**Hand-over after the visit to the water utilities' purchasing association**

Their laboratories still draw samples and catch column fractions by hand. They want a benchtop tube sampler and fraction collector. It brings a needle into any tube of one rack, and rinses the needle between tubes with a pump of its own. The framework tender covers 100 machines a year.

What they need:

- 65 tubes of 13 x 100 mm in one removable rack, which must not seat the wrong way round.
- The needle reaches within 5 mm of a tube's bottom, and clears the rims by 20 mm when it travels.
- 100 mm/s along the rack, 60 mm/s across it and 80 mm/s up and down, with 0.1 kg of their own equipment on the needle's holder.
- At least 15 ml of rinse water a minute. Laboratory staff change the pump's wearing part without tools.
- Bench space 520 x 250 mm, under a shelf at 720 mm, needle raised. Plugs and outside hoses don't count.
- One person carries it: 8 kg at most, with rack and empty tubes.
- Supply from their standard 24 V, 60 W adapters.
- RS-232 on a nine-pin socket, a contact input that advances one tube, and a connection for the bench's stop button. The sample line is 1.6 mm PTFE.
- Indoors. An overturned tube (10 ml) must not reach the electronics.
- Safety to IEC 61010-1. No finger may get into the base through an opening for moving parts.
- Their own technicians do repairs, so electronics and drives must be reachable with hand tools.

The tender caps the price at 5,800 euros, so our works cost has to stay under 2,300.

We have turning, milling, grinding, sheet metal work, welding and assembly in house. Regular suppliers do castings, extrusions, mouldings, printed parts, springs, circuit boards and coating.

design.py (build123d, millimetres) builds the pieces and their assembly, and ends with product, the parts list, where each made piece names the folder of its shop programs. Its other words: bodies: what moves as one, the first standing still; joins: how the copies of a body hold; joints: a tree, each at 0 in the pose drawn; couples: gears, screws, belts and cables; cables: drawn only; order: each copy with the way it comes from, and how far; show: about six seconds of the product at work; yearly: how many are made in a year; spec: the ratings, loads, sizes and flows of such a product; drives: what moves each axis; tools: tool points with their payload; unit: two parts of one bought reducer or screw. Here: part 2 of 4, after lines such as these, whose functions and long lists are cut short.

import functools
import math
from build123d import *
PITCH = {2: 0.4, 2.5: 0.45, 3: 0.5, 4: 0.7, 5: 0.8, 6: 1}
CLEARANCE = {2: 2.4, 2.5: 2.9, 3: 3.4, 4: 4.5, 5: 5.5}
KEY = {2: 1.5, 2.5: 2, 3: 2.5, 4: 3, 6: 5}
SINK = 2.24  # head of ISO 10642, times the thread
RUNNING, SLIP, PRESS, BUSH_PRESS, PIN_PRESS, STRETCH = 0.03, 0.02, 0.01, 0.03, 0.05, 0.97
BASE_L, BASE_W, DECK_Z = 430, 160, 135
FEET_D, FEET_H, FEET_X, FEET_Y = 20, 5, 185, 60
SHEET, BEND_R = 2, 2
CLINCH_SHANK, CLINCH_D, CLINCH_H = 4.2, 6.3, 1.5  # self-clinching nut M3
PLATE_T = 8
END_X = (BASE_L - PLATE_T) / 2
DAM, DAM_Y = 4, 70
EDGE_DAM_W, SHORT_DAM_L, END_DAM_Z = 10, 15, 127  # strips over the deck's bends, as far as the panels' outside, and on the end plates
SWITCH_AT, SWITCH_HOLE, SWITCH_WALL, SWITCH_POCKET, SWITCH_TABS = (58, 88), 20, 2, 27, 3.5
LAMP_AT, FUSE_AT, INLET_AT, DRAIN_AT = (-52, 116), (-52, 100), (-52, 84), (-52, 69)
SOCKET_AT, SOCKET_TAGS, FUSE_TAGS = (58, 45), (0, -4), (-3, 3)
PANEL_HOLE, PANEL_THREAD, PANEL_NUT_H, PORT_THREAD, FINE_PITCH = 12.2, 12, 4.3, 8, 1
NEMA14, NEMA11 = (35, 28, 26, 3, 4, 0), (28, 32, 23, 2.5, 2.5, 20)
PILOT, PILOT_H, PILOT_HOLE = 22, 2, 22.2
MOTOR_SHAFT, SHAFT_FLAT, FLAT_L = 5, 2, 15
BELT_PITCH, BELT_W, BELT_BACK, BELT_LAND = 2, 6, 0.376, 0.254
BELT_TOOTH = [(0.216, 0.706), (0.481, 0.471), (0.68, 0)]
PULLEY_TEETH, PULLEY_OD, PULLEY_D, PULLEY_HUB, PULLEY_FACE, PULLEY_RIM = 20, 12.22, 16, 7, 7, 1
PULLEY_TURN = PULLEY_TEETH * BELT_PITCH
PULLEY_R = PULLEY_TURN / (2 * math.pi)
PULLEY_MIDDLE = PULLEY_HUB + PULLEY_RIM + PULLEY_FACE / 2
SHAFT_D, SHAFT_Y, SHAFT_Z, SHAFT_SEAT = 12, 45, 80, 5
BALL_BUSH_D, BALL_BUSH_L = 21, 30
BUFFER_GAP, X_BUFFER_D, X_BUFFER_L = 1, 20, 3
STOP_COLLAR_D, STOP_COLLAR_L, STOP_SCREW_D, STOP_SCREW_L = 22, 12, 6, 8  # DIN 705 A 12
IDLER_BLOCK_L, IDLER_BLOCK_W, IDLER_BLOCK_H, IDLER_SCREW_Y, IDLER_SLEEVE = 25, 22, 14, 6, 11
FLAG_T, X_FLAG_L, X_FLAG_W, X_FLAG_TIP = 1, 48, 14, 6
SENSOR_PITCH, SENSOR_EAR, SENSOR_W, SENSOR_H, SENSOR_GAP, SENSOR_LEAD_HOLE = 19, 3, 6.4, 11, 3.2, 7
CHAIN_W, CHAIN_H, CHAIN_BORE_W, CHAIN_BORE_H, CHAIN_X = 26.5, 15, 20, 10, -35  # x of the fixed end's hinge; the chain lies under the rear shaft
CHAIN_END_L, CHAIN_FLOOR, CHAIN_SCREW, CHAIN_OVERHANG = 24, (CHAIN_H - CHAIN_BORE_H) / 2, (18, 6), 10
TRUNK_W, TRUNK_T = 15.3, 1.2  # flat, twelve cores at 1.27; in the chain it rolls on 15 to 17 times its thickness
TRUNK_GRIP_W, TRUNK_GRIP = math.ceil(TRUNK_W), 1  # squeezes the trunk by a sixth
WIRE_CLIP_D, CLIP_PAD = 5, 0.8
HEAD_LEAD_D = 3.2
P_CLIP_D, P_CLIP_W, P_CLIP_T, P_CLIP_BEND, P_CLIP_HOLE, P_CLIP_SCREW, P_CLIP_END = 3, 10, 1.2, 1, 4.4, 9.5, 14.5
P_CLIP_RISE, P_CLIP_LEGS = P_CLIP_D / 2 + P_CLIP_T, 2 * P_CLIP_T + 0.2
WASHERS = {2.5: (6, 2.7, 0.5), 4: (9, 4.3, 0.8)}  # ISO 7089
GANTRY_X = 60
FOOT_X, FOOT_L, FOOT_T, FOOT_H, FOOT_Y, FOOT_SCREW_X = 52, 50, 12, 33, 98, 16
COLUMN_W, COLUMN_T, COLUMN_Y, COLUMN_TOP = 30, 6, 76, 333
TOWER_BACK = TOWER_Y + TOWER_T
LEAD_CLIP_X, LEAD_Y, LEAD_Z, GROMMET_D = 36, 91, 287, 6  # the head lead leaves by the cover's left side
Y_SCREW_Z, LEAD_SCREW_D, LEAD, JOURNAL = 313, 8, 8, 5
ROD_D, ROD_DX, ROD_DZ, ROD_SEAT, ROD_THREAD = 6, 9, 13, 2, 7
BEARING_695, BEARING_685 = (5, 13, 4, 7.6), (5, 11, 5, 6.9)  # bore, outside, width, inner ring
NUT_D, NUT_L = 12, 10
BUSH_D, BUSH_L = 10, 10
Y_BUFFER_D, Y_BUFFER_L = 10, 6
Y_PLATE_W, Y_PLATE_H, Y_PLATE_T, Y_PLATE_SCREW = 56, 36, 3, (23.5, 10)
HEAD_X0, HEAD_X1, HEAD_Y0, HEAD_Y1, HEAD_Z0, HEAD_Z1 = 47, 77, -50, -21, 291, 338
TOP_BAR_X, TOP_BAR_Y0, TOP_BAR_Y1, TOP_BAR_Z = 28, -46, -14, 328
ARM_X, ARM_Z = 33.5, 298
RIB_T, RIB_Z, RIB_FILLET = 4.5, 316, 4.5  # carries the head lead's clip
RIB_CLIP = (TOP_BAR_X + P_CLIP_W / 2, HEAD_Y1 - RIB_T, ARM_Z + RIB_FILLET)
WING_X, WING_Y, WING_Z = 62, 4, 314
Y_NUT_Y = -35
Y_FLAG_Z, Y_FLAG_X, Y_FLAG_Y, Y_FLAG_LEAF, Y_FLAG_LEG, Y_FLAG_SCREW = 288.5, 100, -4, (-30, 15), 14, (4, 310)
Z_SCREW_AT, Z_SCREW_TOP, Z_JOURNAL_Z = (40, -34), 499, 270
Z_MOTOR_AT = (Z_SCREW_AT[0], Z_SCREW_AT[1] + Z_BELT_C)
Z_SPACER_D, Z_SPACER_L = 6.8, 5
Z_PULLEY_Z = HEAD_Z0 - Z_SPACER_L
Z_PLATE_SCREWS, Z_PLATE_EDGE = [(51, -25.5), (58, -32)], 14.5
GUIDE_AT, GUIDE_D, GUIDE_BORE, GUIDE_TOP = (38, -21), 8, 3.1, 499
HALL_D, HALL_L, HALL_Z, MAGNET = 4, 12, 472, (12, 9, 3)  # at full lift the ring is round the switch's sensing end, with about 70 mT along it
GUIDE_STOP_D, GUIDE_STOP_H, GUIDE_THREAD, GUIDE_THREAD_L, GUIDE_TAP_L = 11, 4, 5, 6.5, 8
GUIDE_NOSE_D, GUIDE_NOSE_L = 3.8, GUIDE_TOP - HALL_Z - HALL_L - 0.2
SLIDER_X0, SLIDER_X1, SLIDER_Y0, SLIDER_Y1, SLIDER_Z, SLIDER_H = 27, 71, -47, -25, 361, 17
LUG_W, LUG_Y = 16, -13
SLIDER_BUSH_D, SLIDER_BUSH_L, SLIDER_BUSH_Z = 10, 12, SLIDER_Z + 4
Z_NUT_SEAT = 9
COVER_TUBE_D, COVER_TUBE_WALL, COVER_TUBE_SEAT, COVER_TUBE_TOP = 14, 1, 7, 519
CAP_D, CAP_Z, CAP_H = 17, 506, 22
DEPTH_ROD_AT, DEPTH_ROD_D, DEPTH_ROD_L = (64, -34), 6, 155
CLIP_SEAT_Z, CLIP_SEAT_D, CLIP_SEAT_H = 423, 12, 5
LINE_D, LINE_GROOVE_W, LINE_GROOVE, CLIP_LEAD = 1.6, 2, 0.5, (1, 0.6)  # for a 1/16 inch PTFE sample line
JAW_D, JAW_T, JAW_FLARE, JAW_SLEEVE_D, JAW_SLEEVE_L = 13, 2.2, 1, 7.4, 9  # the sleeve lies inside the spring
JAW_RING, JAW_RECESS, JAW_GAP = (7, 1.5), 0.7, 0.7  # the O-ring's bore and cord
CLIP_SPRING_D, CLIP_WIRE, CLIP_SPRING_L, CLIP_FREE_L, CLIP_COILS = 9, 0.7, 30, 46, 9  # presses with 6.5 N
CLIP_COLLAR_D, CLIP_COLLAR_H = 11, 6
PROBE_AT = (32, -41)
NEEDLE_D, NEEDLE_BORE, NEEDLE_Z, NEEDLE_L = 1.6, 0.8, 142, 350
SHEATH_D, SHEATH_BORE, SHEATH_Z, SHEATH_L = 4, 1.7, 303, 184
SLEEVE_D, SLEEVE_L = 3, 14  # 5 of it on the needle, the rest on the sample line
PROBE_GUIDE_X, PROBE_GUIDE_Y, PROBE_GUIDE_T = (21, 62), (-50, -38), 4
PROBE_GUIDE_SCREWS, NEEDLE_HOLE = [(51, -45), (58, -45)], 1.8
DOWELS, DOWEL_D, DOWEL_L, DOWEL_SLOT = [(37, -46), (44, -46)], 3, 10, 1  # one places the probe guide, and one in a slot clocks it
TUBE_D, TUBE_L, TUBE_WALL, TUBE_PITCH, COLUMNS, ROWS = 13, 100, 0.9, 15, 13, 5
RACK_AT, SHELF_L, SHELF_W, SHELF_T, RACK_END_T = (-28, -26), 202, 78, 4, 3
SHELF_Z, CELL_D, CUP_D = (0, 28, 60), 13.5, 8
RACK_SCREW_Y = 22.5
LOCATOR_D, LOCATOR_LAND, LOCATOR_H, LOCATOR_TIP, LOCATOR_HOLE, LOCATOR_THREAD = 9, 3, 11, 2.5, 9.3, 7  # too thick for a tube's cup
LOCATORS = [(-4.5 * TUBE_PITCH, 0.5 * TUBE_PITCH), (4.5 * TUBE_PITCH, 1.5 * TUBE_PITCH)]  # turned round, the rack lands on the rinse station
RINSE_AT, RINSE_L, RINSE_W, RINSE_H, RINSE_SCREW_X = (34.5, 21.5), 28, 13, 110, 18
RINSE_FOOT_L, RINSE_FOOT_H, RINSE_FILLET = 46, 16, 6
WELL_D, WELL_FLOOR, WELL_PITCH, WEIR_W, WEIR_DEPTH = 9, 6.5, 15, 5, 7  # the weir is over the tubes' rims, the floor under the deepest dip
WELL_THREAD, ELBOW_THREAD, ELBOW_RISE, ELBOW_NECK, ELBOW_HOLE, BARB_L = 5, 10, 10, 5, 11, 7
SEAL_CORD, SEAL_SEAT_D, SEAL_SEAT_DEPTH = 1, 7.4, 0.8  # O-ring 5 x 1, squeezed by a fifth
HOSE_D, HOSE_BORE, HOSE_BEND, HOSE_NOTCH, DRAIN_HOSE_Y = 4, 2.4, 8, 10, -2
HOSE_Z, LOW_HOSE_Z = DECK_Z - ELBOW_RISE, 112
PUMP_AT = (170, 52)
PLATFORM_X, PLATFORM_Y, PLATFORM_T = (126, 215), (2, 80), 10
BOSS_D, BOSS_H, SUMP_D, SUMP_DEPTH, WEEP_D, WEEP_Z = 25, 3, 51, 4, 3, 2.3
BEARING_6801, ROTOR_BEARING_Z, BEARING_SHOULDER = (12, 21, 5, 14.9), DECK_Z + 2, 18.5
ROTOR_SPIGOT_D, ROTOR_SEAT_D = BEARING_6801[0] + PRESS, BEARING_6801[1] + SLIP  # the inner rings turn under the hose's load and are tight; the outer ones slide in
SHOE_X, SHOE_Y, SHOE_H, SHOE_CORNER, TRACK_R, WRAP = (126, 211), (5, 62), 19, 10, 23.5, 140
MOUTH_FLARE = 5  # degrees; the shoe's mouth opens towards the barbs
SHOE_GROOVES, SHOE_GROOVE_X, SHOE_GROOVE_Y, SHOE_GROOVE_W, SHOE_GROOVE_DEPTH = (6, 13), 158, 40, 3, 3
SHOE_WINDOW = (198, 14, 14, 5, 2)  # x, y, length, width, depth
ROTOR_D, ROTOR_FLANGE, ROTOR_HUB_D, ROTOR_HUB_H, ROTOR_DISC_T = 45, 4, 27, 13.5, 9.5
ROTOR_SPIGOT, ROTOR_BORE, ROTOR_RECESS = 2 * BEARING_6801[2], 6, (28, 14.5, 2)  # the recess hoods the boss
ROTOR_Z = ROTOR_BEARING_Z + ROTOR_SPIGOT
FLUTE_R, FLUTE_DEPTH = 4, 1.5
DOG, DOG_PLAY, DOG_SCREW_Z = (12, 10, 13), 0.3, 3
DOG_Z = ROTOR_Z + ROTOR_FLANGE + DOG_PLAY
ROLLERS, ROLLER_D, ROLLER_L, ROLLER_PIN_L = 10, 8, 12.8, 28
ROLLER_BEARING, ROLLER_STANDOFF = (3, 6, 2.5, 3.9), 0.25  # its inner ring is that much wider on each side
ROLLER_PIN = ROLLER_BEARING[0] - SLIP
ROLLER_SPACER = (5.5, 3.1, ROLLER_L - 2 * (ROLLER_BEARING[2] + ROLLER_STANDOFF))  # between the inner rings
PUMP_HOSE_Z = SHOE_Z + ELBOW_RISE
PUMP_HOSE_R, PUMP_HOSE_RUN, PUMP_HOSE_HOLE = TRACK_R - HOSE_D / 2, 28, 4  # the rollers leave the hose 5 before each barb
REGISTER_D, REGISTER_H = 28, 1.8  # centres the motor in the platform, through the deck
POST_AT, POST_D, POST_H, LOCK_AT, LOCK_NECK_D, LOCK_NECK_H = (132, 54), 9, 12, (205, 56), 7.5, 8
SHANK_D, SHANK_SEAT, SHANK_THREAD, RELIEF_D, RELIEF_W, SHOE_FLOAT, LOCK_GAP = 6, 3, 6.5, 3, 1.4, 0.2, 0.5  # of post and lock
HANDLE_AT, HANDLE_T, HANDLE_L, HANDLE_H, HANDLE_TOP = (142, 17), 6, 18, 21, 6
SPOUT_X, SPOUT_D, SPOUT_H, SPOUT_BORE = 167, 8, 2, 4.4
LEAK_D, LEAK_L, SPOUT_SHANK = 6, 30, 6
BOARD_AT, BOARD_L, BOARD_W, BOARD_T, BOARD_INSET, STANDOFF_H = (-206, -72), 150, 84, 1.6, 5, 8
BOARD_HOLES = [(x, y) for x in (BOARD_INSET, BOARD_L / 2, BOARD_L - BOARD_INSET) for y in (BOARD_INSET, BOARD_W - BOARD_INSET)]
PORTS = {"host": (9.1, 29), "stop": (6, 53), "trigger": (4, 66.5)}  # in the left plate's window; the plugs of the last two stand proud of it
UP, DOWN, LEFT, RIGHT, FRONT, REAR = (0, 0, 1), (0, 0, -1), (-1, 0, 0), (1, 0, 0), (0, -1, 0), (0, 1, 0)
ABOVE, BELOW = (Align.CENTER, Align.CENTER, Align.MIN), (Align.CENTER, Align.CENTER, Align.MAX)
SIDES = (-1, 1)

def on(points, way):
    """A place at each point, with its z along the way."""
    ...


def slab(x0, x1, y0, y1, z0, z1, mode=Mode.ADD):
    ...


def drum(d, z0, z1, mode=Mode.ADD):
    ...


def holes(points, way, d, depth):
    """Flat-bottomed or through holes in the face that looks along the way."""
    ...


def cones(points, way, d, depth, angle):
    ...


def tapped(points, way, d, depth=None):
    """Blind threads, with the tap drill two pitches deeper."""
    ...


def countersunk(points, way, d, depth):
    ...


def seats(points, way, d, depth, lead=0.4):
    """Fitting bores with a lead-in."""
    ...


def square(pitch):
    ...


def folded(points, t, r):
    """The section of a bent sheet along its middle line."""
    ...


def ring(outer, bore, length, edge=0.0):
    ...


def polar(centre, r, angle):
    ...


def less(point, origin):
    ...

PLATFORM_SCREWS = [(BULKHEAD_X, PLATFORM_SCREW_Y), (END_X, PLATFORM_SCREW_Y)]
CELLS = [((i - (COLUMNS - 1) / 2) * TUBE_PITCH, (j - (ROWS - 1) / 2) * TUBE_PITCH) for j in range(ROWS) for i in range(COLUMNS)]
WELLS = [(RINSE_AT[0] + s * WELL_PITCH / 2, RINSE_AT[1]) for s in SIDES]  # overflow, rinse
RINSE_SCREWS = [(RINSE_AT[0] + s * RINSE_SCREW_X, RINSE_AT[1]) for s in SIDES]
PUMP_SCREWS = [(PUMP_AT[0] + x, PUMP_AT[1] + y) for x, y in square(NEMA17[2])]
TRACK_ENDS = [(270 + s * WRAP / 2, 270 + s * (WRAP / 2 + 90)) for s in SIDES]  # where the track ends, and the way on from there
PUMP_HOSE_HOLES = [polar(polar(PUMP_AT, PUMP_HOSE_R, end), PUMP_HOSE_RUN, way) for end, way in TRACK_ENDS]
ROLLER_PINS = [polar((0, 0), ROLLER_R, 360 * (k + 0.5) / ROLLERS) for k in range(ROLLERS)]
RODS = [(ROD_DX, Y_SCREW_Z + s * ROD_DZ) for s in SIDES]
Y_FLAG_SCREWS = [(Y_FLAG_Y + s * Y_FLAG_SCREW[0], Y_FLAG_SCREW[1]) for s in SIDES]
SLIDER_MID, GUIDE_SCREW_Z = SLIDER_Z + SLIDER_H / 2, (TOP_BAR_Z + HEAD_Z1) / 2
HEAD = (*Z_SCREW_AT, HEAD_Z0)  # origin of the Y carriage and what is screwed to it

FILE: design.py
# ---------------------------------------------------------------- Head

def make_y_carriage():
    """Runs on the Y rods and carries the lift. Origin: on the Z screw's axis, in the underside."""
    x0, x1 = HEAD_X0 - HEAD[0], HEAD_X1 - HEAD[0]
    y0, y1, top = HEAD_Y0 - HEAD[1], HEAD_Y1 - HEAD[1], HEAD_Z1 - HEAD_Z0
    bar_y, bar_z, wing_y, wing_z = TOP_BAR_Y1 - HEAD[1], TOP_BAR_Z - HEAD_Z0, WING_Y - HEAD[1], WING_Z - HEAD_Z0
    nut, cove = less((GANTRY_X, HEAD_Y0, Y_SCREW_Z), HEAD), (TOP_BAR_Z - WING_Z) / 2
    clip, arm = less(RIB_CLIP, HEAD), ARM_Z - HEAD_Z0
    with BuildPart() as carriage:
        slab(x0, x1, y0, y1, 0, top)
        slab(x0, x1, y1, bar_y, bar_z - cove, top)
        slab(WING_X - HEAD[0], x1, y1, bar_y, 0, top)
        slab(WING_X - HEAD[0], x1, y1, wing_y, 0, wing_z)
        holes([(x1, bar_y, bar_z - cove)], RIGHT, 2 * cove, x1 - x0)  # room for the Z motor
        slab(TOP_BAR_X - HEAD[0], x0, TOP_BAR_Y0 - HEAD[1], bar_y, bar_z, top)
        slab(ARM_X - HEAD[0], x0, y0, y1, 0, arm)
        slab(TOP_BAR_X - HEAD[0], x0, clip[1], y1, 0, RIB_Z - HEAD_Z0)
        fillet(carriage.edges().filter_by(Axis.X).sort_by_distance((0, clip[1], arm))[0], RIB_FILLET)
        holes([(*clip[:2], clip[2] + P_CLIP_SCREW)], FRONT, 4, RIB_T)
        seats([nut], FRONT, NUT_D, wing_y - y0)
        seats([less((GANTRY_X + x, HEAD_Y0, z), HEAD) for x, z in RODS], FRONT, BUSH_D, wing_y - y0)
        holes([(x1, Y_NUT_Y - HEAD[1], nut[2])], RIGHT, 3, x1 - nut[0])
        seats([(0, 0, top)], UP, BEARING_685[1] - PRESS, BEARING_685[2], 0.3)
        seats([(0, 0, 0)], DOWN, BEARING_685[1] - PRESS, BEARING_685[2], 0.3)
        holes([(0, 0, top)], UP, BEARING_685[1] - 2, top)
        seats([(*less(PROBE_AT, HEAD), top)], UP, SHEATH_D + 0.5, top - bar_z, 1)  # the sheath enters here at each dip
        seats([(*less(GUIDE_AT, HEAD), top)], UP, GUIDE_D, top - bar_z, 0.3)
        holes([less((TOP_BAR_X, GUIDE_AT[1], GUIDE_SCREW_Z), HEAD)], LEFT, 3, GUIDE_AT[0] - TOP_BAR_X)
        tapped([(*less(p, HEAD), 0) for p in Z_PLATE_SCREWS], DOWN, 3, 7)
        tapped([(*less(p, HEAD), 0) for p in PROBE_GUIDE_SCREWS], DOWN, 2.5)
        seats([(*less(p, HEAD), 0) for p in DOWELS], DOWN, DOWEL_D - 2 * PRESS, arm, 0.3)
        tapped([less((HEAD_X1, *p), HEAD) for p in Y_FLAG_SCREWS], RIGHT, 2.5, 6)
    return carriage.part


def make_y_flag():
    """Origin: on the carriage's right face, level with the leaf."""
    leaf, turn = Y_FLAG_X - HEAD_X1, 2 * FLAG_T
    with BuildPart() as flag:
        extrude(Plane.XZ * folded([(FLAG_T / 2, WING_Z - Y_FLAG_Z), (FLAG_T / 2, 0), (leaf, 0)], FLAG_T, FLAG_T), amount=Y_FLAG_LEG / 2, both=True)
        with BuildSketch():
            with Locations((turn + 2, Y_FLAG_LEAF[0])):
                RectangleRounded(leaf - turn - 2, Y_FLAG_LEAF[1] - Y_FLAG_LEAF[0], 1, align=Align.MIN)
        extrude(amount=FLAG_T / 2, both=True)
        holes([(0, s * Y_FLAG_SCREW[0], Y_FLAG_SCREW[1] - Y_FLAG_Z) for s in SIDES], LEFT, CLEARANCE[2.5], FLAG_T)
    return flag.part


def make_z_motor_plate():
    """NEMA 11 face, with slots to tension the belt. Origin: on the motor's axis, in the top."""
    e, (tab_x, tab_y) = Z_PLATE_EDGE, less(Z_PLATE_SCREWS[1], Z_MOTOR_AT)
    with BuildPart() as plate:
        with BuildSketch() as outline:
            Polygon((-e, e), (-e, -e), (e / 2, -e), (e / 2, tab_y - 4.5), (tab_x + 4.5, tab_y - 4.5), (tab_x + 4.5, e), align=None)
            fillet(outline.vertices(), 1.5)
            Circle(PILOT_HOLE / 2, mode=Mode.SUBTRACT)
            with Locations(*square(NEMA11[2])):
                Circle(CLEARANCE[2.5] / 2, mode=Mode.SUBTRACT)
            with Locations(*[less(p, Z_MOTOR_AT) for p in Z_PLATE_SCREWS]):
                SlotCenterToCenter(1.5, CLEARANCE[3], rotation=90, mode=Mode.SUBTRACT)
        extrude(amount=-SHEET)
    return plate.part


def make_probe_guide():
    """Aims and steadies the needle; it is a push fit on two dowels. Origin: on the needle, in the top."""
    (x0, y0), (x1, y1) = (less(corner, PROBE_AT) for corner in zip(PROBE_GUIDE_X, PROBE_GUIDE_Y))
    with BuildPart() as guide:
        slab(x0, x1, y0, y1, -PROBE_GUIDE_T, 0)
        fillet(guide.edges().filter_by(Axis.Z), 2)
        holes([(0, 0, 0)], UP, NEEDLE_HOLE, PROBE_GUIDE_T)
        cones([(0, 0, 0)], UP, NEEDLE_HOLE + 1.2, 0, 90)
        holes([(*less(p, PROBE_AT), 0) for p in PROBE_GUIDE_SCREWS], UP, CLEARANCE[2.5], PROBE_GUIDE_T)
        seats([(*less(DOWELS[0], PROBE_AT), 0)], UP, DOWEL_D, PROBE_GUIDE_T, 0.3)
        with BuildSketch():
            with Locations(less(DOWELS[1], PROBE_AT)):
                SlotCenterToCenter(DOWEL_SLOT, DOWEL_D)
        extrude(amount=-PROBE_GUIDE_T, mode=Mode.SUBTRACT)
    return guide.part


def make_slider():
    """Origin: on the Z screw's axis, in the underside."""
    (x0, y0), (x1, y1) = less((SLIDER_X0, SLIDER_Y0), HEAD), less((SLIDER_X1, SLIDER_Y1), HEAD)
    probe, guide, rod = (less(p, HEAD) for p in (PROBE_AT, GUIDE_AT, DEPTH_ROD_AT))
    lug, mid = LUG_Y - HEAD[1], SLIDER_H / 2
    with BuildPart() as slider:
        with BuildSketch() as outline:
            Polygon((x0, y0), (x1, y0), (x1, y1), (guide[0] + LUG_W / 2, y1), (guide[0] + LUG_W / 2, lug), (x0, lug), align=None)
            fillet(outline.vertices().sort_by_distance((guide[0] + LUG_W / 2, y1))[0], 5)
        extrude(amount=SLIDER_H)
        seats([(0, 0, 0)], DOWN, NUT_D, Z_NUT_SEAT, 0.3)
        seats([(0, 0, SLIDER_H)], UP, COVER_TUBE_D + 0.05, COVER_TUBE_SEAT, 0.3)
        holes([(0, 0, 0)], DOWN, LEAD_SCREW_D + 1, SLIDER_H)
        holes([(*probe, 0)], DOWN, SHEATH_D + 0.1, SLIDER_H)
        holes([(*guide, 0)], DOWN, MAGNET[0] + 0.1, MAGNET[2])
        seats([(*guide, SLIDER_H)], UP, SLIDER_BUSH_D, SLIDER_H, 0.3)
        holes([(*rod, 0)], DOWN, DEPTH_ROD_D + 0.1, SLIDER_H)
        holes([(0, y0, Z_NUT_SEAT / 2)], FRONT, 3, -y0)
        holes([(probe[0], y0, mid)], FRONT, 3, probe[1] - y0)
        holes([(x1, rod[1], mid)], RIGHT, 3, x1 - rod[0])
    return slider.part


def make_guide_tube():
    """Keeps the slider from turning; the Z home switch stands on a shoulder inside it."""
    top = [(0, 0, GUIDE_TOP - TOP_BAR_Z)]
    with BuildPart() as tube:
        add(ring(GUIDE_D - RUNNING, GUIDE_BORE, GUIDE_TOP - TOP_BAR_Z, 0.3))
        holes(top, UP, GUIDE_THREAD - PITCH[GUIDE_THREAD], GUIDE_TOP - HALL_Z)
        holes(top, UP, GUIDE_THREAD, GUIDE_TAP_L)
    return tube.part


def make_guide_stop():
    """Knurled screw: its head ends the lift, and its nose keeps the home switch down. Origin: on the guide tube's end."""
    with BuildPart() as stop:
        drum(GUIDE_STOP_D, 0, GUIDE_STOP_H)
        drum(GUIDE_THREAD, -GUIDE_THREAD_L, -RELIEF_W)
        chamfer(stop.edges().group_by(Axis.Z)[-1], 0.5)
        chamfer(stop.edges().group_by(Axis.Z)[0], (GUIDE_THREAD - GUIDE_NOSE_D) / 2)
        drum(GUIDE_NOSE_D, -GUIDE_NOSE_L, 0)
        chamfer(stop.edges().group_by(Axis.Z)[0], 0.3)
    return stop.part


def make_cover_tube():
    return ring(COVER_TUBE_D, COVER_TUBE_D - 2 * COVER_TUBE_WALL, COVER_TUBE_TOP - SLIDER_Z - SLIDER_H + COVER_TUBE_SEAT, 0.3)


def make_depth_rod():
    """Clamped in the slider; its foot meets the carriage at the deepest dip."""
    return ring(DEPTH_ROD_D, 0, DEPTH_ROD_L, 0.5)


def make_clip_seat():
    """The sample line is pushed in over the bevel, and drops into the groove."""
    run, rise = CLIP_LEAD
    line = -(DEPTH_ROD_D + LINE_D) / 2
    with BuildPart() as seat:
        drum(CLIP_SEAT_D, 0, CLIP_SEAT_H - rise)
        chamfer(seat.edges().group_by(Axis.Z)[0], 0.3)
        with Locations((0, 0, CLIP_SEAT_H - rise)):
            Cone(CLIP_SEAT_D / 2, CLIP_SEAT_D / 2 - run, rise, align=ABOVE)
        drum(DEPTH_ROD_D + 0.1, 0, CLIP_SEAT_H, Mode.SUBTRACT)
        slab(-CLIP_SEAT_D, CLIP_SEAT_D, line - LINE_GROOVE_W / 2, line + LINE_GROOVE_W / 2, CLIP_SEAT_H - LINE_GROOVE, CLIP_SEAT_H, Mode.SUBTRACT)
        holes([(0, CLIP_SEAT_D / 2, CLIP_SEAT_H / 2)], REAR, 2.5, CLIP_SEAT_D / 2)
    return seat.part


def make_clip_collar():
    with BuildPart() as collar:
        add(ring(CLIP_COLLAR_D, DEPTH_ROD_D + 0.1, CLIP_COLLAR_H, 0.3))
        holes([(CLIP_COLLAR_D / 2, 0, CLIP_COLLAR_H / 2)], RIGHT, 2.5, CLIP_COLLAR_D / 2)
    return collar.part


def make_clip_spring():
    """Presses the jaw on the seat; the sample line is clipped between the two."""
    return ring(CLIP_SPRING_D, CLIP_SPRING_D - 2 * CLIP_WIRE, CLIP_SPRING_L)


def make_clip_jaw():
    """Its sleeve keeps it square on the rod, and the O-ring in its face grips the line."""
    with BuildPart() as jaw:
        drum(JAW_D, 0, JAW_T)
        chamfer(jaw.edges().group_by(Axis.Z)[0], JAW_FLARE)
        drum(JAW_SLEEVE_D, JAW_T, JAW_T + JAW_SLEEVE_L)
        chamfer(jaw.edges().group_by(Axis.Z)[-1], 0.3)
        drum(DEPTH_ROD_D + 0.1, 0, JAW_T + JAW_SLEEVE_L, Mode.SUBTRACT)
        drum(JAW_RING[0] + 2 * JAW_RING[1], 0, JAW_RECESS, Mode.SUBTRACT)
    return jaw.part


def make_needle():
    return ring(NEEDLE_D, NEEDLE_BORE, NEEDLE_L)


def make_sheath():
    return ring(SHEATH_D, SHEATH_BORE, SHEATH_L)


# ---------------------------------------------------------------- Rack

def shelf(cell):
    with BuildPart() as plate:
        with BuildSketch():
            Rectangle(SHELF_L, SHELF_W)
            with Locations(*CELLS):
                Circle(cell / 2, mode=Mode.SUBTRACT)
        extrude(amount=SHELF_T)
        for s in SIDES:
            tapped([(s * SHELF_L / 2, j * RACK_SCREW_Y, SHELF_T / 2) for j in SIDES], (s, 0, 0), 2)
    return plate.part


def make_rack_shelf():
    return shelf(CELL_D)


def make_rack_floor():
    with BuildPart() as plate:
        add(shelf(CUP_D))
        holes([(x, y, 0) for x, y in LOCATORS], DOWN, LOCATOR_HOLE, SHELF_T)
    return plate.part


def make_rack_end():
    with BuildPart() as end:
        with BuildSketch(Plane.YZ):
            RectangleRounded(SHELF_W, SHELF_Z[-1] + SHELF_T, 1, align=(Align.CENTER, Align.MIN))
        extrude(amount=RACK_END_T)
        holes([(0, s * RACK_SCREW_Y, z + SHELF_T / 2) for s in SIDES for z in SHELF_Z], LEFT, 2.2, RACK_END_T)
    return end.part


def make_rack_locator():
    """Its cone finds the rack's hole from 3 mm aside."""
    with BuildPart() as locator:
        drum(LOCATOR_D, 0, LOCATOR_LAND)
        with Locations((0, 0, LOCATOR_LAND)):
            Cone(LOCATOR_D / 2, LOCATOR_TIP / 2, LOCATOR_H - LOCATOR_LAND, align=ABOVE)
        tapped([(0, 0, 0)], DOWN, 3, LOCATOR_THREAD)
    return locator.part


# ---------------------------------------------------------------- Rinse station and pump

def make_rinse_station():
    """The right well is fed from below and spills over a weir into the left one."""
    wells = [less(p, RINSE_AT) for p in WELLS]
    with BuildPart() as station:
        Box(RINSE_L, RINSE_W, RINSE_H, align=ABOVE)
        Box(RINSE_FOOT_L, RINSE_W, RINSE_FOOT_H, align=ABOVE)
        fillet(station.edges().filter_by(Axis.Y).group_by(Axis.Z)[1].sort_by(Axis.X)[1:3], RINSE_FILLET)
        holes([(*p, RINSE_H) for p in wells], UP, WELL_D, RINSE_H - WELL_FLOOR)
        cones([(*p, RINSE_H) for p in wells], UP, WELL_D, RINSE_H - WELL_FLOOR, 118)
        holes([(*p, 0) for p in wells], DOWN, 5, WELL_FLOOR)
        holes([(*p, 0) for p in wells], DOWN, SEAL_SEAT_D, SEAL_SEAT_DEPTH)
        tapped([(*less(p, RINSE_AT), 0) for p in RINSE_SCREWS], DOWN, 4)
        slab(wells[0][0], wells[1][0], -WEIR_W / 2, WEIR_W / 2, RINSE_H - WEIR_DEPTH, RINSE_H, Mode.SUBTRACT)
    return station.part


def make_pump_platform():
    """The rotor's bearings slide into a boss; the sump round it takes what a split hose spills, and drains to the front. Origin: on the rotor's axis, in the underside."""
    def top(places):
        return [(*less(p, PUMP_AT), PLATFORM_T) for p in places]

    (x0, y0), (x1, y1) = (less(corner, PUMP_AT) for corner in zip(PLATFORM_X, PLATFORM_Y))
    boss, spout = PLATFORM_T + BOSS_H, [(SPOUT_X - PUMP_AT[0], y0, PLATFORM_T / 2)]
    with BuildPart() as platform:
        slab(x0, x1, y0, y1, 0, PLATFORM_T)
        fillet(platform.edges().filter_by(Axis.Z), 2)
        drum(REGISTER_D, -REGISTER_H, 0)
        drum(SUMP_D, PLATFORM_T - SUMP_DEPTH, PLATFORM_T, Mode.SUBTRACT)
        drum(BOSS_D, 0, boss)
        seats([(0, 0, boss)], UP, ROTOR_SEAT_D, DECK_Z + boss - ROTOR_BEARING_Z, 0.3)
        seats([(0, 0, -REGISTER_H)], DOWN, PILOT + RUNNING, PILOT_H + 0.8, 0.3)
        holes(top([PUMP_AT]), UP, BEARING_SHOULDER, PLATFORM_T)
        holes(top(PUMP_SCREWS + PLATFORM_SCREWS), UP, CLEARANCE[3], PLATFORM_T)
        holes(top(PLATFORM_SCREWS), UP, 6, SUMP_DEPTH)
        holes(top(PUMP_HOSE_HOLES), UP, 5, PLATFORM_T)
        holes(top([POST_AT, LOCK_AT]), UP, 4, PLATFORM_T)
        seats(top([POST_AT, LOCK_AT]), UP, SHANK_D, SHANK_SEAT, 0.3)
        holes(spout, FRONT, LEAK_D, LEAK_L)
        cones(spout, FRONT, LEAK_D, LEAK_L, 118)
        holes([(0, y1, WEEP_Z)], REAR, WEEP_D, y1)  # drains the room under the bearings
    return platform.part


def make_leak_spout():
    """The open end of the sump's drain, where a leak is seen. Origin: on the platform's front."""
    with BuildPart() as spout:
        drum(SPOUT_D, 0, SPOUT_H)
        drum(LEAK_D - 0.05, -SPOUT_SHANK, 0)
        ends = spout.edges().group_by(Axis.Z)
        chamfer(ends[0] + ends[-1], 0.3)
        drum(SPOUT_BORE, -SPOUT_SHANK, SPOUT_H, Mode.SUBTRACT)
    return spout.part


def make_pump_shoe():
    """The rollers squeeze the hose against its track. Origin: on the rotor's axis, in the underside."""
    (x0, y0), (x1, y1) = (less(corner, PUMP_AT) for corner in zip(SHOE_X, SHOE_Y))
    ends = [polar((0, 0), TRACK_R, end) for end, _ in TRACK_ENDS]
    mouth = [polar(p, 2 * TRACK_R, way - s * MOUTH_FLARE) for s, p, (_, way) in zip(SIDES, ends, TRACK_ENDS)]
    with BuildPart() as shoe:
        with BuildSketch() as outline:
            with Locations((x0, y0)):
                Rectangle(x1 - x0, y1 - y0, align=Align.MIN)
            fillet(outline.vertices().group_by(Axis.Y)[0], SHOE_CORNER)
            Circle(TRACK_R, mode=Mode.SUBTRACT)
            Polygon(ends[0], ends[1], mouth[1], mouth[0], align=None, mode=Mode.SUBTRACT)
            fillet(outline.vertices().group_by(Axis.Y)[-1], 3)
        extrude(amount=SHOE_H)
        with BuildSketch(Plane.XY.offset(SHOE_H)):  # recess for the hose size's tag
            with Locations(less(SHOE_WINDOW[:2], PUMP_AT)):
                SlotOverall(*SHOE_WINDOW[2:4])
        extrude(amount=-SHOE_WINDOW[4], mode=Mode.SUBTRACT)
        with BuildSketch(Plane.XZ.offset(-y0)):  # finger grooves
            with Locations(*[(x0, z) for z in SHOE_GROOVES]):
                SlotOverall(2 * (SHOE_GROOVE_X - SHOE_X[0]), SHOE_GROOVE_W)
        extrude(amount=-SHOE_GROOVE_DEPTH, mode=Mode.SUBTRACT)
        with BuildSketch(Plane.YZ.offset(x0)):  # they run on round the corner
            with Locations(*[(y0, z) for z in SHOE_GROOVES]):
                SlotOverall(2 * (SHOE_GROOVE_Y - SHOE_Y[0]), SHOE_GROOVE_W)
        extrude(amount=SHOE_GROOVE_DEPTH, mode=Mode.SUBTRACT)
        holes([(*less(p, PUMP_AT), 0) for p in (POST_AT, LOCK_AT)], DOWN, SHANK_D + 0.1, SHOE_H)
        handle = [(*less(HANDLE_AT, (PUMP_AT[0], PUMP_AT[1] + s * HANDLE_L / 4)), 0) for s in SIDES]
        holes(handle, DOWN, CLEARANCE[3], SHOE_H)
        holes(handle, DOWN, 6, 5)
    return shoe.part


def make_pump_handle():
    """Swings the shoe open."""
    with BuildPart() as handle:
        with BuildSketch(Plane.YZ) as outline:
            Polygon((-HANDLE_L / 2, 0), (HANDLE_L / 2, 0), (HANDLE_L / 2, HANDLE_H), (HANDLE_L / 2 - HANDLE_TOP, HANDLE_H), (-HANDLE_L / 2, HANDLE_H / 2 - 2), align=None)
            fillet(outline.vertices().group_by(Axis.Y)[-1], 2)
        extrude(amount=HANDLE_T / 2, both=True)
        tapped([(0, s * HANDLE_L / 4, 0) for s in SIDES], DOWN, 3, 7)
    return handle.part


def shoulder_screw(shank):
    """A knurled head, a plain shank and an M4 end. Origin: the shoulder."""
    with BuildPart() as screw:
        drum(SHANK_D - RUNNING, 0, shank)
        chamfer(screw.edges().group_by(Axis.Z)[0], 0.4)
        drum(POST_D, shank, shank + POST_H)
        drum(RELIEF_D, -RELIEF_W, 0)
        drum(4, -SHANK_THREAD, -RELIEF_W)
        ends = screw.edges().group_by(Axis.Z)
        chamfer(ends[0] + ends[-1], 0.5)
    return screw.part


def make_pump_post():
    """Tightened on its shoulder, with thread lock; the shoe swings free under its head."""
    return shoulder_screw(SHANK_SEAT + SHOE_H + SHOE_FLOAT)


def make_pump_lock():
    """Thumb screw: its shank pins the shoe shut, and its neck clamps it down."""
    shank = SHANK_SEAT + SHOE_H - LOCK_GAP
    with BuildPart() as lock:
        add(shoulder_screw(shank))
        add(ring(POST_D, LOCK_NECK_D, LOCK_NECK_H).moved(Pos(0, 0, shank)), mode=Mode.SUBTRACT)
    return lock.part


def make_pump_rotor():
    """Two ball bearings are pressed on its spigot, and take the hose's side load; its hub is a closed wall round the motor's shaft. Origin: the shoulder on the upper bearing."""
    top = ROTOR_FLANGE + ROTOR_HUB_H
    with BuildPart() as rotor:
        drum(ROTOR_D, 0, ROTOR_FLANGE)
        drum(ROTOR_HUB_D, 0, top)
        drum(ROTOR_SPIGOT_D, -ROTOR_SPIGOT, 0)
        chamfer(rotor.edges().group_by(Axis.Z)[0], 0.5)
        add(ring(*ROTOR_RECESS), mode=Mode.SUBTRACT)
        with BuildSketch(Plane.XY.offset(ROTOR_FLANGE)):  # pocket for the drive dog
            RectangleRounded(DOG[0] + DOG[1], DOG[1] + DOG_PLAY, DOG[1] / 2)
        extrude(amount=ROTOR_HUB_H, mode=Mode.SUBTRACT)
        holes([(ROTOR_HUB_D / 2, 0, DOG_Z + DOG_SCREW_Z - ROTOR_Z)], RIGHT, 3, ROTOR_HUB_D / 2)  # for the key of the dog's set screw, and then plugged
        drum(ROTOR_BORE, -ROTOR_SPIGOT, top, Mode.SUBTRACT)
        holes([(*p, 0) for p in ROLLER_PINS], DOWN, ROLLER_PIN - 2 * PRESS, ROTOR_FLANGE)
    return rotor.part


def make_drive_dog():
    """Fast on the motor's shaft and loose in the rotor's pocket: it passes torque, and no side load."""
    long, wide, high = DOG
    with BuildPart() as dog:
        Box(long, wide, high, align=ABOVE)
        seats([(0, 0, 0)], DOWN, MOTOR_SHAFT + 0.02, high, 0.3)
        holes([(long / 2, 0, DOG_SCREW_Z)], RIGHT, 3, long / 2)
    return dog.part


def make_rotor_disc():
    with BuildPart() as disc:
        drum(ROTOR_D, 0, ROTOR_DISC_T)
        with PolarLocations(ROTOR_D / 2 + FLUTE_R - FLUTE_DEPTH, ROLLERS):  # finger flutes, between the pins
            Cylinder(FLUTE_R, ROTOR_DISC_T, align=ABOVE, mode=Mode.SUBTRACT)
        holes([(*p, 0) for p in ROLLER_PINS], DOWN, ROLLER_PIN - PIN_PRESS, ROTOR_DISC_T)
    return disc.part


def make_pump_roller():
    """Its two bearings slide in, against the spacer, and are held by retaining compound; no ring is pressed."""
    return ring(ROLLER_D, ROLLER_BEARING[1] + SLIP, ROLLER_L, 0.2)


def make_roller_pin():
    """Ground: tight in the rotor and its disc, and a slip fit in the bearings."""
    return ring(ROLLER_PIN, 0, ROLLER_PIN_L, 0.3)


def make_roller_spacer():
    return ring(*ROLLER_SPACER)


def make_board():
    with BuildPart() as board:
        Box(BOARD_L, BOARD_W, BOARD_T, align=Align.MIN)
        holes([(x, y, 0) for x, y in BOARD_HOLES], DOWN, 3.2, BOARD_T)
        holes([(PORTS["host"][0], PORTS["host"][1] + s * 12.5, 0) for s in SIDES], DOWN, 3.2, BOARD_T)  # DE-9 socket, 25 apart
    return board.part

# ---------------------------------------------------------------- Bought parts

@functools.cache
def make_screw(standard, d, length):
    """ISO 4762 cap, ISO 7380 button, ISO 7045 pan, ISO 10642 countersunk or ISO 4026 set screw."""
    r, key = d / 2, KEY[d]
    tip = [(0, -length), (r - 0.12 * d, -length), (r, 0.12 * d - length)]
    with BuildPart() as screw:
        with BuildSketch(Plane.XZ):
            if standard == "ISO4762":
                head, top = {2: 1.9, 2.5: 2.25, 3: 2.75, 4: 3.5}[d], d
                Polygon(*tip, (r, 0), (head, 0), (head, 0.9 * d), (0.9 * head, top), (0, top), align=None)
            elif standard in ("ISO7380", "ISO7045"):
                head, top, rim = (0.95 * d, 0.55 * d, 0.08 * d) if standard == "ISO7380" else (d, 0.8 * d, 0.36 * d)
                with BuildLine():
                    Polyline((0.45 * head, top), (0, top), *tip, (r, 0), (head, 0), (head, rim))
                    RadiusArc((head, rim), (0.45 * head, top), -1.1 * head)
                make_face()
                key = 0.6 * d
            elif standard == "ISO10642":
                top, key = 0, 0.65 * d
                Polygon(*tip, (r, r - SINK * r), (SINK * r, 0), (0, 0), align=None)
            else:
                top, key = 0, r
                Polygon(*tip, (r, 0), (0, 0), align=None)
        revolve(axis=Axis.Z)
        with BuildSketch(Plane.XY.offset(top)):
            if standard == "ISO7045":
                Rectangle(d, 0.2 * d)
                Rectangle(0.2 * d, d)
            else:
                RegularPolygon(key / 2, 6, major_radius=False)
        extrude(amount=-0.44 * d, mode=Mode.SUBTRACT)
    return screw.part


def make_stepper_case(size):
    """Origin: the flange's face; the leads plug in at -y."""
    side, length, pitch, thread, deep, _ = size
    with BuildPart() as case:
        Box(side, side, length, align=BELOW)
        chamfer(case.edges().filter_by(Axis.Z), side / 10)
        with BuildSketch(Plane.XY.offset(-side / 5), Plane.XY.offset(side / 5 - length)):  # seams between the end caps and the stator
            Rectangle(side, side)
            Rectangle(side - 0.6, side - 0.6, mode=Mode.SUBTRACT)
        extrude(amount=0.4, mode=Mode.SUBTRACT)
        drum(PILOT, 0, PILOT_H)
        drum((MOTOR_SHAFT if size[-1] else LEAD_SCREW_D) + 0.06, 2 - length, PILOT_H, Mode.SUBTRACT)
        holes([(x, y, 0) for x, y in square(pitch)], UP, thread, deep)
        slab(-5, 5, -side / 2 - 2, -side / 2, 2 - length, 6 - length)
    return case.part


def make_stepper_shaft(size, flat=FLAT_L):
    """The flat faces +x."""
    with BuildPart() as shaft:
        drum(MOTOR_SHAFT, 2.1 - size[1], size[-1])
        chamfer(shaft.edges().group_by(Axis.Z)[-1], 0.3)
        if flat:
            slab(SHAFT_FLAT, MOTOR_SHAFT, -MOTOR_SHAFT, MOTOR_SHAFT, size[-1] - flat, size[-1], Mode.SUBTRACT)
    return shaft.part


Y_MOTOR_Y = TOWER_BACK + Y_PLATE_T
Y_SCREW_L = Y_MOTOR_Y + COLUMN_Y - 1


def make_y_screw():
    """The Y motor's shaft, with a journal for the front bearing."""
    with BuildPart() as screw:
        drum(LEAD_SCREW_D, 2.1 - NEMA14[1], Y_SCREW_L)
        drum(JOURNAL, Y_SCREW_L, Y_SCREW_L + COLUMN_T + 0.5)
        chamfer(screw.edges().group_by(Axis.Z)[-1], 0.4)
    return screw.part


def make_z_screw():
    """Origin: the shoulder on the upper bearing."""
    low = Z_JOURNAL_Z - HEAD_Z1
    with BuildPart() as screw:
        drum(LEAD_SCREW_D, 1, Z_SCREW_TOP - HEAD_Z1)
        chamfer(screw.edges().group_by(Axis.Z)[-1], 0.8)
        drum(Z_SPACER_D, 0, 1)
        drum(JOURNAL, low, 0)
        chamfer(screw.edges().group_by(Axis.Z)[0], 0.4)
        slab(SHAFT_FLAT, JOURNAL, -JOURNAL, JOURNAL, low, Z_PULLEY_Z - HEAD_Z1 - 1, Mode.SUBTRACT)
    return screw.part


def make_lead_nut():
    return ring(NUT_D - 0.02, LEAD_SCREW_D + 0.1, NUT_L, 0.3)


def toothed_wheel(z):
    """Twenty GT2 grooves between two flanges."""
    with BuildSketch() as groove:
        Polygon((0.3, 0.65), (-0.75, 0.56), (-0.75, -0.56), (0.3, -0.65), align=None)
        fillet(groove.vertices().sort_by(Axis.X)[:2], 0.5)
    with BuildPart() as wheel:
        with BuildSketch(Plane.XY.offset(z + PULLEY_RIM)):
            Circle(PULLEY_OD / 2)
            with PolarLocations(PULLEY_OD / 2, PULLEY_TEETH, 90 + 180 / PULLEY_TEETH):
                add(groove.sketch, mode=Mode.SUBTRACT)
        extrude(amount=PULLEY_FACE)
        for rim in (z, z + PULLEY_RIM + PULLEY_FACE):
            drum(PULLEY_D, rim, rim + PULLEY_RIM)
    return wheel.part


def make_pulley():
    with BuildPart() as pulley:
        add(toothed_wheel(PULLEY_HUB))
        drum(PULLEY_D, 0, PULLEY_HUB)
        drum(MOTOR_SHAFT + 0.02, 0, 2 * PULLEY_MIDDLE, Mode.SUBTRACT)
        holes([(PULLEY_D / 2, 0, PULLEY_HUB / 2)], RIGHT, 3, PULLEY_D / 2)
        holes([(0, PULLEY_D / 2, PULLEY_HUB / 2)], REAR, 3, PULLEY_D / 2)
    return pulley.part


def make_idler_wheel():
    with BuildPart() as idler:
        add(toothed_wheel(PULLEY_RIM))
        drum(5.06, 0, IDLER_SLEEVE, Mode.SUBTRACT)
    return idler.part


def make_idler_sleeve():
    """The inner rings of the idler's two ball bearings, with their spacers."""
    with BuildPart() as sleeve:
        drum(5, 0, IDLER_SLEEVE)
        for z in (0, IDLER_SLEEVE - 0.7):
            drum(7, z, z + 0.7)
        drum(3.1, 0, IDLER_SLEEVE, Mode.SUBTRACT)
    return sleeve.part


def make_belt(centres):
    """Round two equal pulleys, the first at the origin and the second along +x."""
    def along(s, h):
        for x, way in ((0, 1), (centres, -1)):
            if s < centres:
                return x + way * s, way * (PULLEY_R + h)
            s -= centres
            if s < PULLEY_TURN / 2 or way < 0:
                return centres - x + way * (PULLEY_R + h) * math.sin(s / PULLEY_R), way * (PULLEY_R + h) * math.cos(s / PULLEY_R)
            s -= PULLEY_TURN / 2

    tooth = [(-u, h) for u, h in BELT_TOOTH[::-1]] + BELT_TOOTH
    inside = [along((k + 0.5) * BELT_PITCH + u, -BELT_LAND - h) for k in range((2 * centres + PULLEY_TURN) // BELT_PITCH) for u, h in tooth]
    with BuildSketch() as back:
        SlotCenterPoint((centres / 2, 0), (0, 0), 2 * (PULLEY_R + BELT_BACK))
    with BuildPart() as belt:
        extrude(Face(back.wire(), [Wire.make_polygon(inside)]).moved(Pos(0, 0, -BELT_W / 2)), amount=BELT_W, dir=UP)
    return belt.part


def make_ball_bush():
    with BuildPart() as bush:
        add(ring(BALL_BUSH_D - 0.01, SHAFT_D + 0.04, BALL_BUSH_L, 0.4))
        for z in (3.5, BALL_BUSH_L - 4.8):
            add(ring(BALL_BUSH_D, BALL_BUSH_D - 1, 1.3).moved(Pos(0, 0, z)), mode=Mode.SUBTRACT)
    return bush.part


def make_stop_collar():
    with BuildPart() as collar:
        add(ring(STOP_COLLAR_D, SHAFT_D + 0.02, STOP_COLLAR_L, 0.5))
        holes([(STOP_COLLAR_D / 2, 0, STOP_COLLAR_L / 2)], RIGHT, STOP_SCREW_D, STOP_COLLAR_D / 2)
    return collar.part


def make_inner_ring(size):
    return ring(size[3], size[0], size[2])


def make_outer_ring(size):
    return ring(size[1], size[3] + 0.4, size[2], 0.3)


def make_roller_bearing():
    """Origin: the outer ring's lower face."""
    bore, outside, wide, inner = ROLLER_BEARING
    with BuildPart() as bearing:
        add(ring(outside, 0, wide, 0.1))
        drum(inner, -ROLLER_STANDOFF, wide + ROLLER_STANDOFF)
        drum(bore, -ROLLER_STANDOFF, wide + ROLLER_STANDOFF, Mode.SUBTRACT)
    return bearing.part


def make_dowel():
    return ring(DOWEL_D, 0, DOWEL_L, 0.3)


def make_slot_sensor():
    """Slotted optical switch: ears along x, the fork along +z."""
    with BuildPart() as sensor:
        with BuildSketch():
            SlotCenterToCenter(SENSOR_PITCH, SENSOR_W)
        extrude(amount=SENSOR_EAR)
        Box(12, SENSOR_W, SENSOR_H, align=ABOVE)
        slab(-SENSOR_GAP / 2, SENSOR_GAP / 2, -SENSOR_W, SENSOR_W, SENSOR_EAR + 0.5, SENSOR_H, Mode.SUBTRACT)
        holes([(s * SENSOR_PITCH / 2, 0, 0) for s in SIDES], DOWN, 3.3, SENSOR_EAR)
    return sensor.part


def make_cap():
    """Dip-moulded vinyl, stretched over the cover tube."""
    with BuildPart() as cap:
        for d, mode in ((CAP_D, Mode.ADD), (STRETCH * COVER_TUBE_D, Mode.SUBTRACT)):
            drum(d, 0, CAP_H - CAP_D / 2, mode)
            with Locations((0, 0, CAP_H - CAP_D / 2)):
                Sphere(d / 2, arc_size1=0, align=ABOVE, mode=mode)
    return cap.part


def make_line_sleeve():
    """Silicone, stretched over the needle's top; the sample line is pushed in from above."""
    return ring(SLEEVE_D, STRETCH * NEEDLE_D, SLEEVE_L)


def make_test_tube():
    with BuildPart() as tube:
        for d, mode in ((TUBE_D, Mode.ADD), (TUBE_D - 2 * TUBE_WALL, Mode.SUBTRACT)):
            drum(d, TUBE_D / 2, TUBE_L, mode)
            with Locations((0, 0, TUBE_D / 2)):
                Sphere(d / 2, arc_size2=0, align=BELOW, mode=mode)
    return tube.part


def make_rubber_foot():
    with BuildPart() as foot:
        Cone(0.42 * FEET_D, FEET_D / 2, FEET_H, align=BELOW)
    return foot.part


def make_cable_clip(d, rise, wide=16):
    """Self-adhesive; the cable runs along y."""
    with BuildPart() as clip:
        Box(wide, 12, CLIP_PAD, align=ABOVE)
        Box(d + 3, wide / 2, rise + d / 2 + 1.1, align=ABOVE)
        holes([(0, 6, rise)], REAR, d + 0.1, 12)
    return clip.part


def make_flat_clip():
    """Self-adhesive; the flat cable runs along y."""
    with BuildPart() as clip:
        Box(TRUNK_GRIP_W + 3, 6, CLIP_PAD + 2 * TRUNK_T, align=ABOVE)
        Box(TRUNK_GRIP_W, 6, CLIP_PAD + TRUNK_T, align=ABOVE, mode=Mode.SUBTRACT)
        Box(TRUNK_GRIP_W + 6, 12, CLIP_PAD, align=ABOVE)
    return clip.part


def make_plug_pair(size):
    """Plug and socket, mated and latched, on an adhesive pad; the wires run along y."""
    wide, long, high = size
    with BuildPart() as pair:
        Box(wide, long, high, align=ABOVE)
        slab(-wide, wide, -0.25, 0.25, 0.9 * high, high, Mode.SUBTRACT)
        slab(-2, 2, -0.3 * long, 0.1 * long, high, 1.2 * high)
    return pair.part


def make_p_clip():
    """Drawn closed; the cable runs along y, and the screw is at +x."""
    r, bend, upper = (P_CLIP_D + P_CLIP_T) / 2, P_CLIP_BEND + P_CLIP_T / 2, P_CLIP_LEGS - P_CLIP_T / 2
    fall = math.degrees(math.asin((P_CLIP_RISE - upper - bend) / (r + bend)))
    x = (r + bend) * math.cos(math.radians(fall))
    with BuildPart() as clip:
        with BuildLine(Plane.XZ) as path:
            Line((P_CLIP_END, P_CLIP_T / 2), (0, P_CLIP_T / 2))
            CenterArc((0, P_CLIP_RISE), r, -90, -270 - fall)
            CenterArc((x, upper + bend), bend, 180 - fall, 90 + fall)
            Line((x, upper), (P_CLIP_END, upper))
        with BuildSketch(Plane(origin=(P_CLIP_END, 0, P_CLIP_T / 2), x_dir=REAR, z_dir=LEFT)):
            Rectangle(P_CLIP_W, P_CLIP_T)
        sweep(path=path.line)
        holes([(P_CLIP_SCREW, 0, 0)], DOWN, P_CLIP_HOLE, P_CLIP_LEGS)
        fillet(clip.edges().filter_by(Axis.Z).group_by(Axis.X)[-1], 0.4 * P_CLIP_W)
    return clip.part


def make_chain_end():
    """End link of the cable chain. Origin: under its hinge, in the face that is screwed down."""
    with BuildPart() as link:
        slab(0, CHAIN_END_L, -CHAIN_W / 2, CHAIN_W / 2, 0, CHAIN_H)
        slab(0, CHAIN_END_L, -CHAIN_BORE_W / 2, CHAIN_BORE_W / 2, CHAIN_FLOOR, CHAIN_H, Mode.SUBTRACT)
        countersunk([(CHAIN_SCREW[0], s * CHAIN_SCREW[1], CHAIN_FLOOR) for s in SIDES], UP, 3, CHAIN_FLOOR)
    return link.part


def make_clinch_nut():
    with BuildPart() as nut:
        drum(CLINCH_D, 0, CLINCH_H)
        drum(CLINCH_SHANK, -0.9, 0)
        drum(3, -0.9, CLINCH_H, Mode.SUBTRACT)
    return nut.part


def make_driver():
    """DRV8825 carrier on two pin headers, 12.7 apart along x, with a finned heat sink on its chip."""
    with BuildPart() as driver:
        with GridLocations(12.7, 0, 2, 1):
            Box(2.5, 20.3, 2.5, align=ABOVE)
        with Locations((0, 0, 2.5)):
            Box(15.2, 20.3, 1.6, align=ABOVE)
            Box(4.4, 9.7, 2.7, align=ABOVE)
        with Locations((0, 0, 5.2)):
            Box(9, 9, 12, align=ABOVE)
        with Locations((0, 0, 7)), GridLocations(2, 0, 4, 1):
            Box(1, 9, 12, align=ABOVE, mode=Mode.SUBTRACT)
    return driver.part


def make_plate_dam():
    """Keeps what drips on the carriage plate over a gutter; the rear one is bedded on sealant over the trunk's groove."""
    with BuildPart() as dam:
        Box(FOOT_L, DAM, DAM, align=ABOVE)
    return dam.part


def make_edge_dam(long, wide=EDGE_DAM_W, high=DAM):
    """Turns a spill on the deck back to the gutters."""
    with BuildPart() as dam:
        Box(long, wide, high, align=ABOVE)
    return dam.part


def make_platform_dam():
    """Along the platform's rear edge and round its left corner. Origin: on the rotor's axis, in the underside."""
    (x0, _), (x1, y1) = (less(corner, PUMP_AT) for corner in zip(PLATFORM_X, PLATFORM_Y))
    with BuildPart() as dam:
        slab(x0, x1, y1 - DAM, y1, 0, DAM)
        slab(x0, x0 + DAM, y1 - SHORT_DAM_L, y1, 0, DAM)
    return dam.part


def make_switch_housing():
    with BuildPart() as housing:
        drum(SWITCH_HOLE + 3, 0, 2)
        drum(SWITCH_HOLE - 0.2, -14, 0)
        with BuildSketch(Plane.XZ):  # snap wedges
            Polygon((9, -SWITCH_WALL), (SWITCH_HOLE / 2 + 0.5, -SWITCH_WALL), (9, -10), align=None)
            mirror(about=Plane.YZ)
        extrude(amount=2, both=True)
        slab(-7.8, 7.8, -5.1, 5.1, -4, 2, Mode.SUBTRACT)
        holes([(0, 6.5, 1)], REAR, 1.3, 13)
        for x in (-SWITCH_TABS, SWITCH_TABS):
            slab(x - 0.4, x + 0.4, -2.4, 2.4, -22, -14)
    return housing.part


def make_switch_rocker():
    with BuildPart() as rocker:
        with BuildSketch(Plane.XZ):
            with Locations((0, 1)):
                Circle(7.6)
            Polygon((-8, -1), (8, -1), (8, 7), (0, 3.2), (-8, 2.6), align=None, mode=Mode.INTERSECT)
        extrude(amount=5, both=True)
        with Locations(*on([(0, 0, 1)], REAR)):
            Cylinder(0.6, 12.8)
    return rocker.part


def panel_body(front_d, front_h, depth, tags):
    """An M12 x 1 neck behind a flange or cap, with two solder tags."""
    with BuildPart() as body:
        drum(front_d, 0, front_h)
        chamfer(body.edges().group_by(Axis.Z)[-1], 0.5)
        drum(PANEL_THREAD, -14, 0)
        drum(PANEL_THREAD - 2, -depth, 0)
        for y in tags:
            slab(-1.1, 1.1, y - 0.2, y + 0.2, -depth - 4.5, -depth)
    return body.part


def make_dc_socket():
    with BuildPart() as socket:
        add(panel_body(13.8, 2, 14, SOCKET_TAGS))
        drum(6.3, -8, 2, Mode.SUBTRACT)
        drum(2.45, -8, 1)
    return socket.part


def make_fuse_holder():
    with BuildPart() as holder:
        add(panel_body(14, 8, 26, FUSE_TAGS))
        slab(-5, 5, -0.5, 0.5, 6.8, 8, Mode.SUBTRACT)
    return holder.part


def make_panel_nut():
    with BuildPart() as nut:
        with BuildSketch():
            RegularPolygon(7, 6, major_radius=False)
            Circle(PANEL_THREAD / 2, mode=Mode.SUBTRACT)
        extrude(amount=PANEL_NUT_H)
    return nut.part


def make_lamp():
    with BuildPart() as lamp:
        drum(5.8, 0, 1)
        drum(5, 1, 8.6)
        fillet(lamp.edges().group_by(Axis.Z)[-1], 2.45)
        slab(-1.5, 1.5, -0.25, 0.25, -4, 0)
    return lamp.part


def barb(z, length, d):
    with Locations(*[(0, 0, z + k * length / 3) for k in range(3)]):
        Cone(d / 2 + 0.2, d / 2 - 0.05, length / 3, align=ABOVE)


def make_port(long):
    """Brass connector through the end plate: a barb inside; outside a hose tail, or a socket for an M5 nipple."""
    neck = 8 if long else 0
    with BuildPart() as port:
        with Locations(Rot(180, 0, 0)):
            barb(PLATE_T + 1, BARB_L, HOSE_BORE)
        drum(PORT_THREAD, -PLATE_T - 1, 0)
        if long:
            drum(9.5, 0, 1)
            drum(6, 0, neck)
            barb(neck + 7, 15, 5)
        with BuildSketch(Plane.XY.offset(neck)):
            RegularPolygon(5, 6, major_radius=False)
        extrude(amount=7)
        drum(1.6, -20, 31, Mode.SUBTRACT)
        if not long:
            drum(5, 1, 7, Mode.SUBTRACT)
    return port.part


def make_elbow(tail):
    """M5 swivel elbow; its barb points to +x, and it may have a second one beyond its thread. Origin: the seat."""
    end = ELBOW_THREAD + SHEET + BARB_L if tail else WELL_THREAD
    with BuildPart() as elbow:
        drum(5, 0, ELBOW_THREAD if tail else WELL_THREAD)
        drum(9, -1, 0)
        with BuildSketch():
            RegularPolygon(4, 6, major_radius=False)
        extrude(amount=-5.5)
        drum(7, -ELBOW_RISE - 3.5, 0)
        with Locations(*on([(0, 0, -ELBOW_RISE)], RIGHT)):
            drum(HOSE_BORE, 0, ELBOW_NECK)
            barb(ELBOW_NECK, BARB_L, HOSE_BORE)
        if tail:
            drum(HOSE_BORE, ELBOW_THREAD, end - BARB_L)
            barb(end - BARB_L, BARB_L, HOSE_BORE)
        drum(1.6, -ELBOW_RISE - 1, end, Mode.SUBTRACT)
        holes([(ELBOW_NECK + BARB_L, 0, -ELBOW_RISE)], RIGHT, 1.6, ELBOW_NECK + BARB_L)
    return elbow.part


def hose(path):
    with BuildPart() as tube:
        with BuildSketch(Plane(origin=path @ 0, z_dir=path % 0)):
            Circle(HOSE_D / 2)
            Circle(HOSE_BORE / 2, mode=Mode.SUBTRACT)
        sweep(path=path)
    return tube.part


PORT_X = END_X - PLATE_T / 2 - 2  # where the hoses end, on the barbs


def make_pump_hose():
    """Round the rotor between the platform's two elbows, which keep it from creeping. It is changed from outside."""
    left, right = [[(*polar(polar(PUMP_AT, PUMP_HOSE_R, end), run, way), PUMP_HOSE_Z) for run in (0, PUMP_HOSE_RUN - ELBOW_NECK)] for end, way in TRACK_ENDS]
    with BuildLine() as path:
        Line(right[1], right[0])
        ThreePointArc(right[0], (PUMP_AT[0], PUMP_AT[1] - PUMP_HOSE_R, PUMP_HOSE_Z), left[0])
        Line(*left)
    return hose(path.wire())


def make_inlet_hose():
    x, y = PUMP_HOSE_HOLES[1]
    with BuildLine() as path:
        FilletPolyline((PORT_X, *INLET_AT), (PORT_X - 30, *INLET_AT), (x, 10, LOW_HOSE_Z), (x, y, LOW_HOSE_Z), (x, y, DECK_Z - SHEET), radius=HOSE_BEND)
    return hose(path.wire())


def make_rinse_hose():
    x, y = PUMP_HOSE_HOLES[0]
    with BuildLine() as path:
        FilletPolyline((x, y, DECK_Z - SHEET), (x, y, LOW_HOSE_Z), (x + 5, RINSE_AT[1], HOSE_Z), (WELLS[1][0] + ELBOW_NECK, RINSE_AT[1], HOSE_Z), radius=HOSE_BEND)
    return hose(path.wire())


def make_drain_hose():
    x = WELLS[0][0]
    with BuildLine() as path:
        FilletPolyline((x, RINSE_AT[1] - ELBOW_NECK, HOSE_Z), (x, DRAIN_HOSE_Y, HOSE_Z), (PORT_X - 50, DRAIN_HOSE_Y, HOSE_Z), (PORT_X - 40, *DRAIN_AT), (PORT_X, *DRAIN_AT), radius=HOSE_BEND)
    return hose(path.wire())


def make_x_buffer():
    return ring(X_BUFFER_D, STRETCH * SHAFT_D, X_BUFFER_L)


def make_y_buffer():
    return ring(Y_BUFFER_D, STRETCH * ROD_D, Y_BUFFER_L)


def make_sintered_bush():
    return ring(BUSH_D + BUSH_PRESS, ROD_D + 0.01, BUSH_L, 0.3)


def make_slider_bush():
    return ring(SLIDER_BUSH_D + BUSH_PRESS, GUIDE_D + 0.03, SLIDER_BUSH_L, 0.3)


def make_z_spacer():
    return ring(Z_SPACER_D, JOURNAL + 0.1, Z_SPACER_L)


def make_grommet():
    """Origin: in the tower cover's inner face."""
    with BuildPart() as grommet:
        drum(GROMMET_D + 3, -1.5, SHEET + 1.5)
        add(ring(GROMMET_D + 3, GROMMET_D, SHEET), mode=Mode.SUBTRACT)
        drum(HEAD_LEAD_D + 0.2, -1.5, SHEET + 1.5, Mode.SUBTRACT)
    return grommet.part


def make_lead_bush():
    """Lines the X home sensor's lead hole. Origin: in the bulkhead's right face."""
    with BuildPart() as bush:
        drum(SENSOR_LEAD_HOLE + 2, 0, 1)
        drum(SENSOR_LEAD_HOLE, 1 - PLATE_T, 0)
        drum(SENSOR_LEAD_HOLE - 2, 1 - PLATE_T, 1, Mode.SUBTRACT)
    return bush.part


def make_hall_switch():
    return ring(HALL_D, 0, HALL_L, 0.2)


def make_magnet():
    return ring(*MAGNET, 0.15)


def make_standoff():
    return ring(CLINCH_SHANK, 3, STANDOFF_H)


def make_o_ring(bore, cord):
    with BuildPart() as seal:
        Torus((bore + cord) / 2, cord / 2)
    return seal.part


def make_washer(d):
    return ring(*WASHERS[d])


# ---------------------------------------------------------------- Assembly

def at(x, y, z, way=UP, x_way=None):
    """A place with its z along the way."""
    return Plane(origin=(x, y, z), x_dir=x_way or (REAR if way[0] else RIGHT), z_dir=way).location


def screws(standard, d, length, way, points):
    return [at(*p, way) * make_screw(standard, d, length) for p in points]
